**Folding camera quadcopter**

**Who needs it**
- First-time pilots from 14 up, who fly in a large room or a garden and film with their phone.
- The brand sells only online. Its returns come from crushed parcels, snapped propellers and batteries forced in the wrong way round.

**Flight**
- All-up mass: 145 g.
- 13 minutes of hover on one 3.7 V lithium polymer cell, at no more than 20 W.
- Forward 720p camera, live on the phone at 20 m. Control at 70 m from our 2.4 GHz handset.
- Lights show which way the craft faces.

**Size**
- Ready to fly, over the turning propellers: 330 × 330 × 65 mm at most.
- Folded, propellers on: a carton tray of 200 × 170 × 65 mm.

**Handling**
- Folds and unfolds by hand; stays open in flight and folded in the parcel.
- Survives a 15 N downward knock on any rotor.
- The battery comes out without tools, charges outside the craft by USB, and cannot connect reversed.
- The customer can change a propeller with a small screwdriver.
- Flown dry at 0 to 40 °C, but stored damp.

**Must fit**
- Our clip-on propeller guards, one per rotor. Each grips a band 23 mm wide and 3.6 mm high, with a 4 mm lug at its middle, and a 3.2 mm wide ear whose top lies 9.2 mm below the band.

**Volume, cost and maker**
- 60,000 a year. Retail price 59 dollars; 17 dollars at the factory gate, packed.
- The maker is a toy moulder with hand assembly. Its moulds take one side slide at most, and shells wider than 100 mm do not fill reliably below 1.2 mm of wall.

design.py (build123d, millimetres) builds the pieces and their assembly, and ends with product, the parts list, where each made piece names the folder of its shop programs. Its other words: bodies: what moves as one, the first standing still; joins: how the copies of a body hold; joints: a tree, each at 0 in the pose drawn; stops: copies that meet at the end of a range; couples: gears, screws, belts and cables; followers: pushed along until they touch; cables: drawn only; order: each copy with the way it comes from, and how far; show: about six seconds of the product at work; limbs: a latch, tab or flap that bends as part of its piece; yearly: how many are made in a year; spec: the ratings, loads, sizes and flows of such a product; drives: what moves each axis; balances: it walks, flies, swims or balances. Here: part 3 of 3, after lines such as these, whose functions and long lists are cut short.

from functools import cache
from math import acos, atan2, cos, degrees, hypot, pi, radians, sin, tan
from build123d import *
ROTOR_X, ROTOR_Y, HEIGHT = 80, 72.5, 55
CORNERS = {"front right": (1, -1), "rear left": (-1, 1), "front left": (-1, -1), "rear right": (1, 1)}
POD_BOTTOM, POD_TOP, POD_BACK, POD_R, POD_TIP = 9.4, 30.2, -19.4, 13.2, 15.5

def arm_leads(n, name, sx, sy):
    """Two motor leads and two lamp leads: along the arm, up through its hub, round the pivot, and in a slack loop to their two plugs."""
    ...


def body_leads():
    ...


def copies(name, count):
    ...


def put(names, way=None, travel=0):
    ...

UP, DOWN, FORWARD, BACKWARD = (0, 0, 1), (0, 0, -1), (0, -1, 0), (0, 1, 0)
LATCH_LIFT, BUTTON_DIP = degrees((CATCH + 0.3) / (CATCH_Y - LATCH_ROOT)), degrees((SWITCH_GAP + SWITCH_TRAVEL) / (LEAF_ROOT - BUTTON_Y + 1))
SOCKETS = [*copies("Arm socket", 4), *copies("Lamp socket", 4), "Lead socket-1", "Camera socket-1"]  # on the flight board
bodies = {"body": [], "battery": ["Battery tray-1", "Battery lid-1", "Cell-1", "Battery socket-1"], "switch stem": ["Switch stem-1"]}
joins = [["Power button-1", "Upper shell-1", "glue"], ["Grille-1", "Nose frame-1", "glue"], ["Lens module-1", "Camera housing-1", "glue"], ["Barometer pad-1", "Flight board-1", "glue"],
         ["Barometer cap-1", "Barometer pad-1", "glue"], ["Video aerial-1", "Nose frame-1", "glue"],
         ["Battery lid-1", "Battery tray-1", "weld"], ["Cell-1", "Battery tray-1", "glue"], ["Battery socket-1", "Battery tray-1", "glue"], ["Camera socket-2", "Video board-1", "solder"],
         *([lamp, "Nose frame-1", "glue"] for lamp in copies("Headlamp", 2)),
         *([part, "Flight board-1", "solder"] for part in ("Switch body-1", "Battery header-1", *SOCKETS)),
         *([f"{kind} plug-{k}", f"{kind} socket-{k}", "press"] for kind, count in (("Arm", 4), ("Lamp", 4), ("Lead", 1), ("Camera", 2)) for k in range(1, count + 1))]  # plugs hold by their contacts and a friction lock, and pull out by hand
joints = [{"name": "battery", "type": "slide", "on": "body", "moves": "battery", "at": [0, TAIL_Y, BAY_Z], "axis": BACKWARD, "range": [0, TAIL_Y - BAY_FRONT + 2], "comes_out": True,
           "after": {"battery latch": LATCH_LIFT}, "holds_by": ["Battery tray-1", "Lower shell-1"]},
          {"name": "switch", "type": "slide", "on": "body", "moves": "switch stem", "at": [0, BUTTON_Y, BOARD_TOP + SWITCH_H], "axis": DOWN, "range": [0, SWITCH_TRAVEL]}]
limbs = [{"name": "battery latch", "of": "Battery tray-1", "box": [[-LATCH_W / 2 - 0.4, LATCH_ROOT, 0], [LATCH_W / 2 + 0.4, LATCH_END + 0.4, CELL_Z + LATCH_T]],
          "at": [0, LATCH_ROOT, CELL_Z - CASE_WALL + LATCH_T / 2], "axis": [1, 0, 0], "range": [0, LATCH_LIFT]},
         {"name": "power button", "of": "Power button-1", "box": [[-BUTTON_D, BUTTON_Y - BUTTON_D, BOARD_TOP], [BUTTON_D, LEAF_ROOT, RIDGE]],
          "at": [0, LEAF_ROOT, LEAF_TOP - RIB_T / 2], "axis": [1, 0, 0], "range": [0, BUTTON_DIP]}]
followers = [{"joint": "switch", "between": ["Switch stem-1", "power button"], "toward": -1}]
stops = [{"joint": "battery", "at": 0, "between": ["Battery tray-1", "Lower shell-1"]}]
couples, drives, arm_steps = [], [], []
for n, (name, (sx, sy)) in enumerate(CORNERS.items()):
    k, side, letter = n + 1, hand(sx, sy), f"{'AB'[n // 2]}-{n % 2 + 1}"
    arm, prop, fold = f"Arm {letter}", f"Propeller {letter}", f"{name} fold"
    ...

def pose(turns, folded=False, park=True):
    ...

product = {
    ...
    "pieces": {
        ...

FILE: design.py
        "Camera plug": {"bought": "JST SHR-05V-S plug, 1 A", "finish": "white plastic", "grams": 0.06},
        "Lead socket": {"bought": "JST SM04B-SRSS-TB socket, 1 A", "finish": "white plastic", "grams": 0.08},
        "Lead plug": {"bought": "JST SHR-04V-S plug, 1 A", "finish": "white plastic", "grams": 0.05},
        **{f"{name} screw": {"bought": f"TAPPING {size}", "finish": "blackened steel"} for name, size in (
            ("Shell", "1.7x6"), ("Propeller", "1.7x6"), ("Carrier", "1.7x6"), ("Board", "1.7x5"), ("Camera", "1.7x5"), ("Cover", "1.4x5"), ("Video", "1.4x4"))}},
    "bodies": bodies, "joins": joins, "joints": joints, "stops": stops, "limbs": limbs, "followers": followers, "couples": couples, "drives": drives,
    "balances": True,
    # Supply rails
    #   VBAT   3.7 V, 5.1 A in hover, 8.6 A at steady full throttle and 10.7 A at the current limit: cell (18 A), protection strip, battery socket, battery header (J1 of the flight board);
    #          the strip opens at 25 A, above the 21 A of four motors that start from rest without the limit;
    #          out of the craft, the battery is charged through the same socket by a USB lead with its own charger, 0.5 A up to 4.2 V
    #   +3V0   3.0 V, 60 mA: regulator U1, which the power button starts and the controller keeps on; controller, inertial sensor, barometer, radio, shunt amplifiers, and Q6, which connects the battery gauge
    #   +3V9   3.9 V, 0.4 A: step-up converter U6, which the controller starts and which takes 0.6 A at most from VBAT; the video board makes its 3.3, 2.8 and 1.2 V from it
    # Loads and inputs
    #   four motors, 2 A each at full speed: Q1 to Q4 (power transistors of 5 milliohms) with their flyback diodes, and the arm plugs J2 to J5
    #   four shunts of 20 milliohms, R27 to R30, each read by an amplifier (U7 to U10, 0.4 V an ampere) on an analogue input: the controller holds every motor to 2.5 A,
    #          and stops all when one stays there for 0.5 s (a blocked propeller)
    #   four arm lamps and two headlamps, 10 mA each: Q5, the outer poles of the lamp plugs J9 to J12, and lead plug J6; 68 ohms before each white arm lamp, 180 ohms before each red one
    #   video board: supply, start line and both serial lines through camera plug J7, so the phone's commands reach the controller; the lens module through its ribbon
    #   power button: SW1, which carries under 1 mA. The stop is a radio command that opens Q1 to Q4; pulling the battery cuts everything
    # Motor and lamp each come with their leads and plug; the plugs (3.4 and 4.6 x 1.3) pass through the arm's root (4.8 x 2.3) before its cover goes on
    "cables": [*(cable for n, (name, corner) in enumerate(CORNERS.items()) for cable in arm_leads(n, name, *corner)), *body_leads()],
    "order": [
        *arm_steps,
        {"group": "camera", "steps": [put("Camera housing-1"), {"put": ["Lens module-1", "Lens glass-1"], "path": [[0, 10, 0], [0, 0, 14]]},
                                      {"group": "video board", "steps": [put("Video board-1"), put("Camera socket-2", UP, 5), put("Camera plug-2", FORWARD, 5)]},
                                      put("@video board", UP, 10), put(copies("Video screw", 2), UP, 12)]},
        {"group": "flight board", "steps": [put("Flight board-1"), put(SOCKETS, UP, 5), put(["Switch body-1", "Switch stem-1"], UP, 5),
                                            put("Battery header-1", DOWN, 5), put("Barometer pad-1", UP, 5), put("Barometer cap-1", UP, 5)]},
        {"group": "top", "steps": [put("Upper shell-1"), put("Power button-1", DOWN, 25)]},
        {"group": "nose", "steps": [put("Nose frame-1"), put("Grille-1", FORWARD, 8), put(copies("Headlamp", 2), BACKWARD, 8)]},
        {"group": "battery", "steps": [put("Battery tray-1"), put(["Cell-1", "Battery socket-1"], UP, 8), put("Battery lid-1", UP, 10)]},
        put("Lower shell-1"), put("@camera", DOWN, 16), put(copies("Camera screw", 4), DOWN, 20),
        *(put(f"@{name} arm", UP, 16) for name in CORNERS),
        put("@flight board", UP, 20), put(copies("Board screw", 4), UP, 10), put("@nose", UP, 14),
        {"put": ["Video aerial-1"], "path": [[0, 3, 0], [0, 0, 14]]}, put([*copies("Arm plug", 4), *copies("Lamp plug", 4)], UP, 6), put(["Lead plug-1", "Camera plug-1"], FORWARD, 5),
        put("@top", UP, 28), put(copies("Shell screw", 10), DOWN, 16),
        put([*copies("Propeller A", 2), *copies("Propeller B", 2)], UP, 14), put(copies("Propeller screw", 4), UP, 12),
        put("@battery", BACKWARD, 82)],
    "show": [{"move": {"power button": BUTTON_DIP}, "seconds": 0.2}, {"move": {"power button": 0}, "light": True, "seconds": 0.2},
             {**pose(3), "seconds": 1.6, "steady": True}, {**pose(3, folded=True), "seconds": 1.4}, {**pose(3), "seconds": 1.2}, {**pose(7, park=False), "seconds": 1.6, "steady": True}],
    "spec": {"grams": 145, "size": [None, None, HEIGHT], "volts": 3.7, "watts": 20, "run_hours": 0.22,
             "loads": [{"on": "Arm A-1", "newtons": 15, "way": DOWN, "at": [ROTOR_X, -ROTOR_Y, POD_TOP]}]},  # a knock on a pod
}
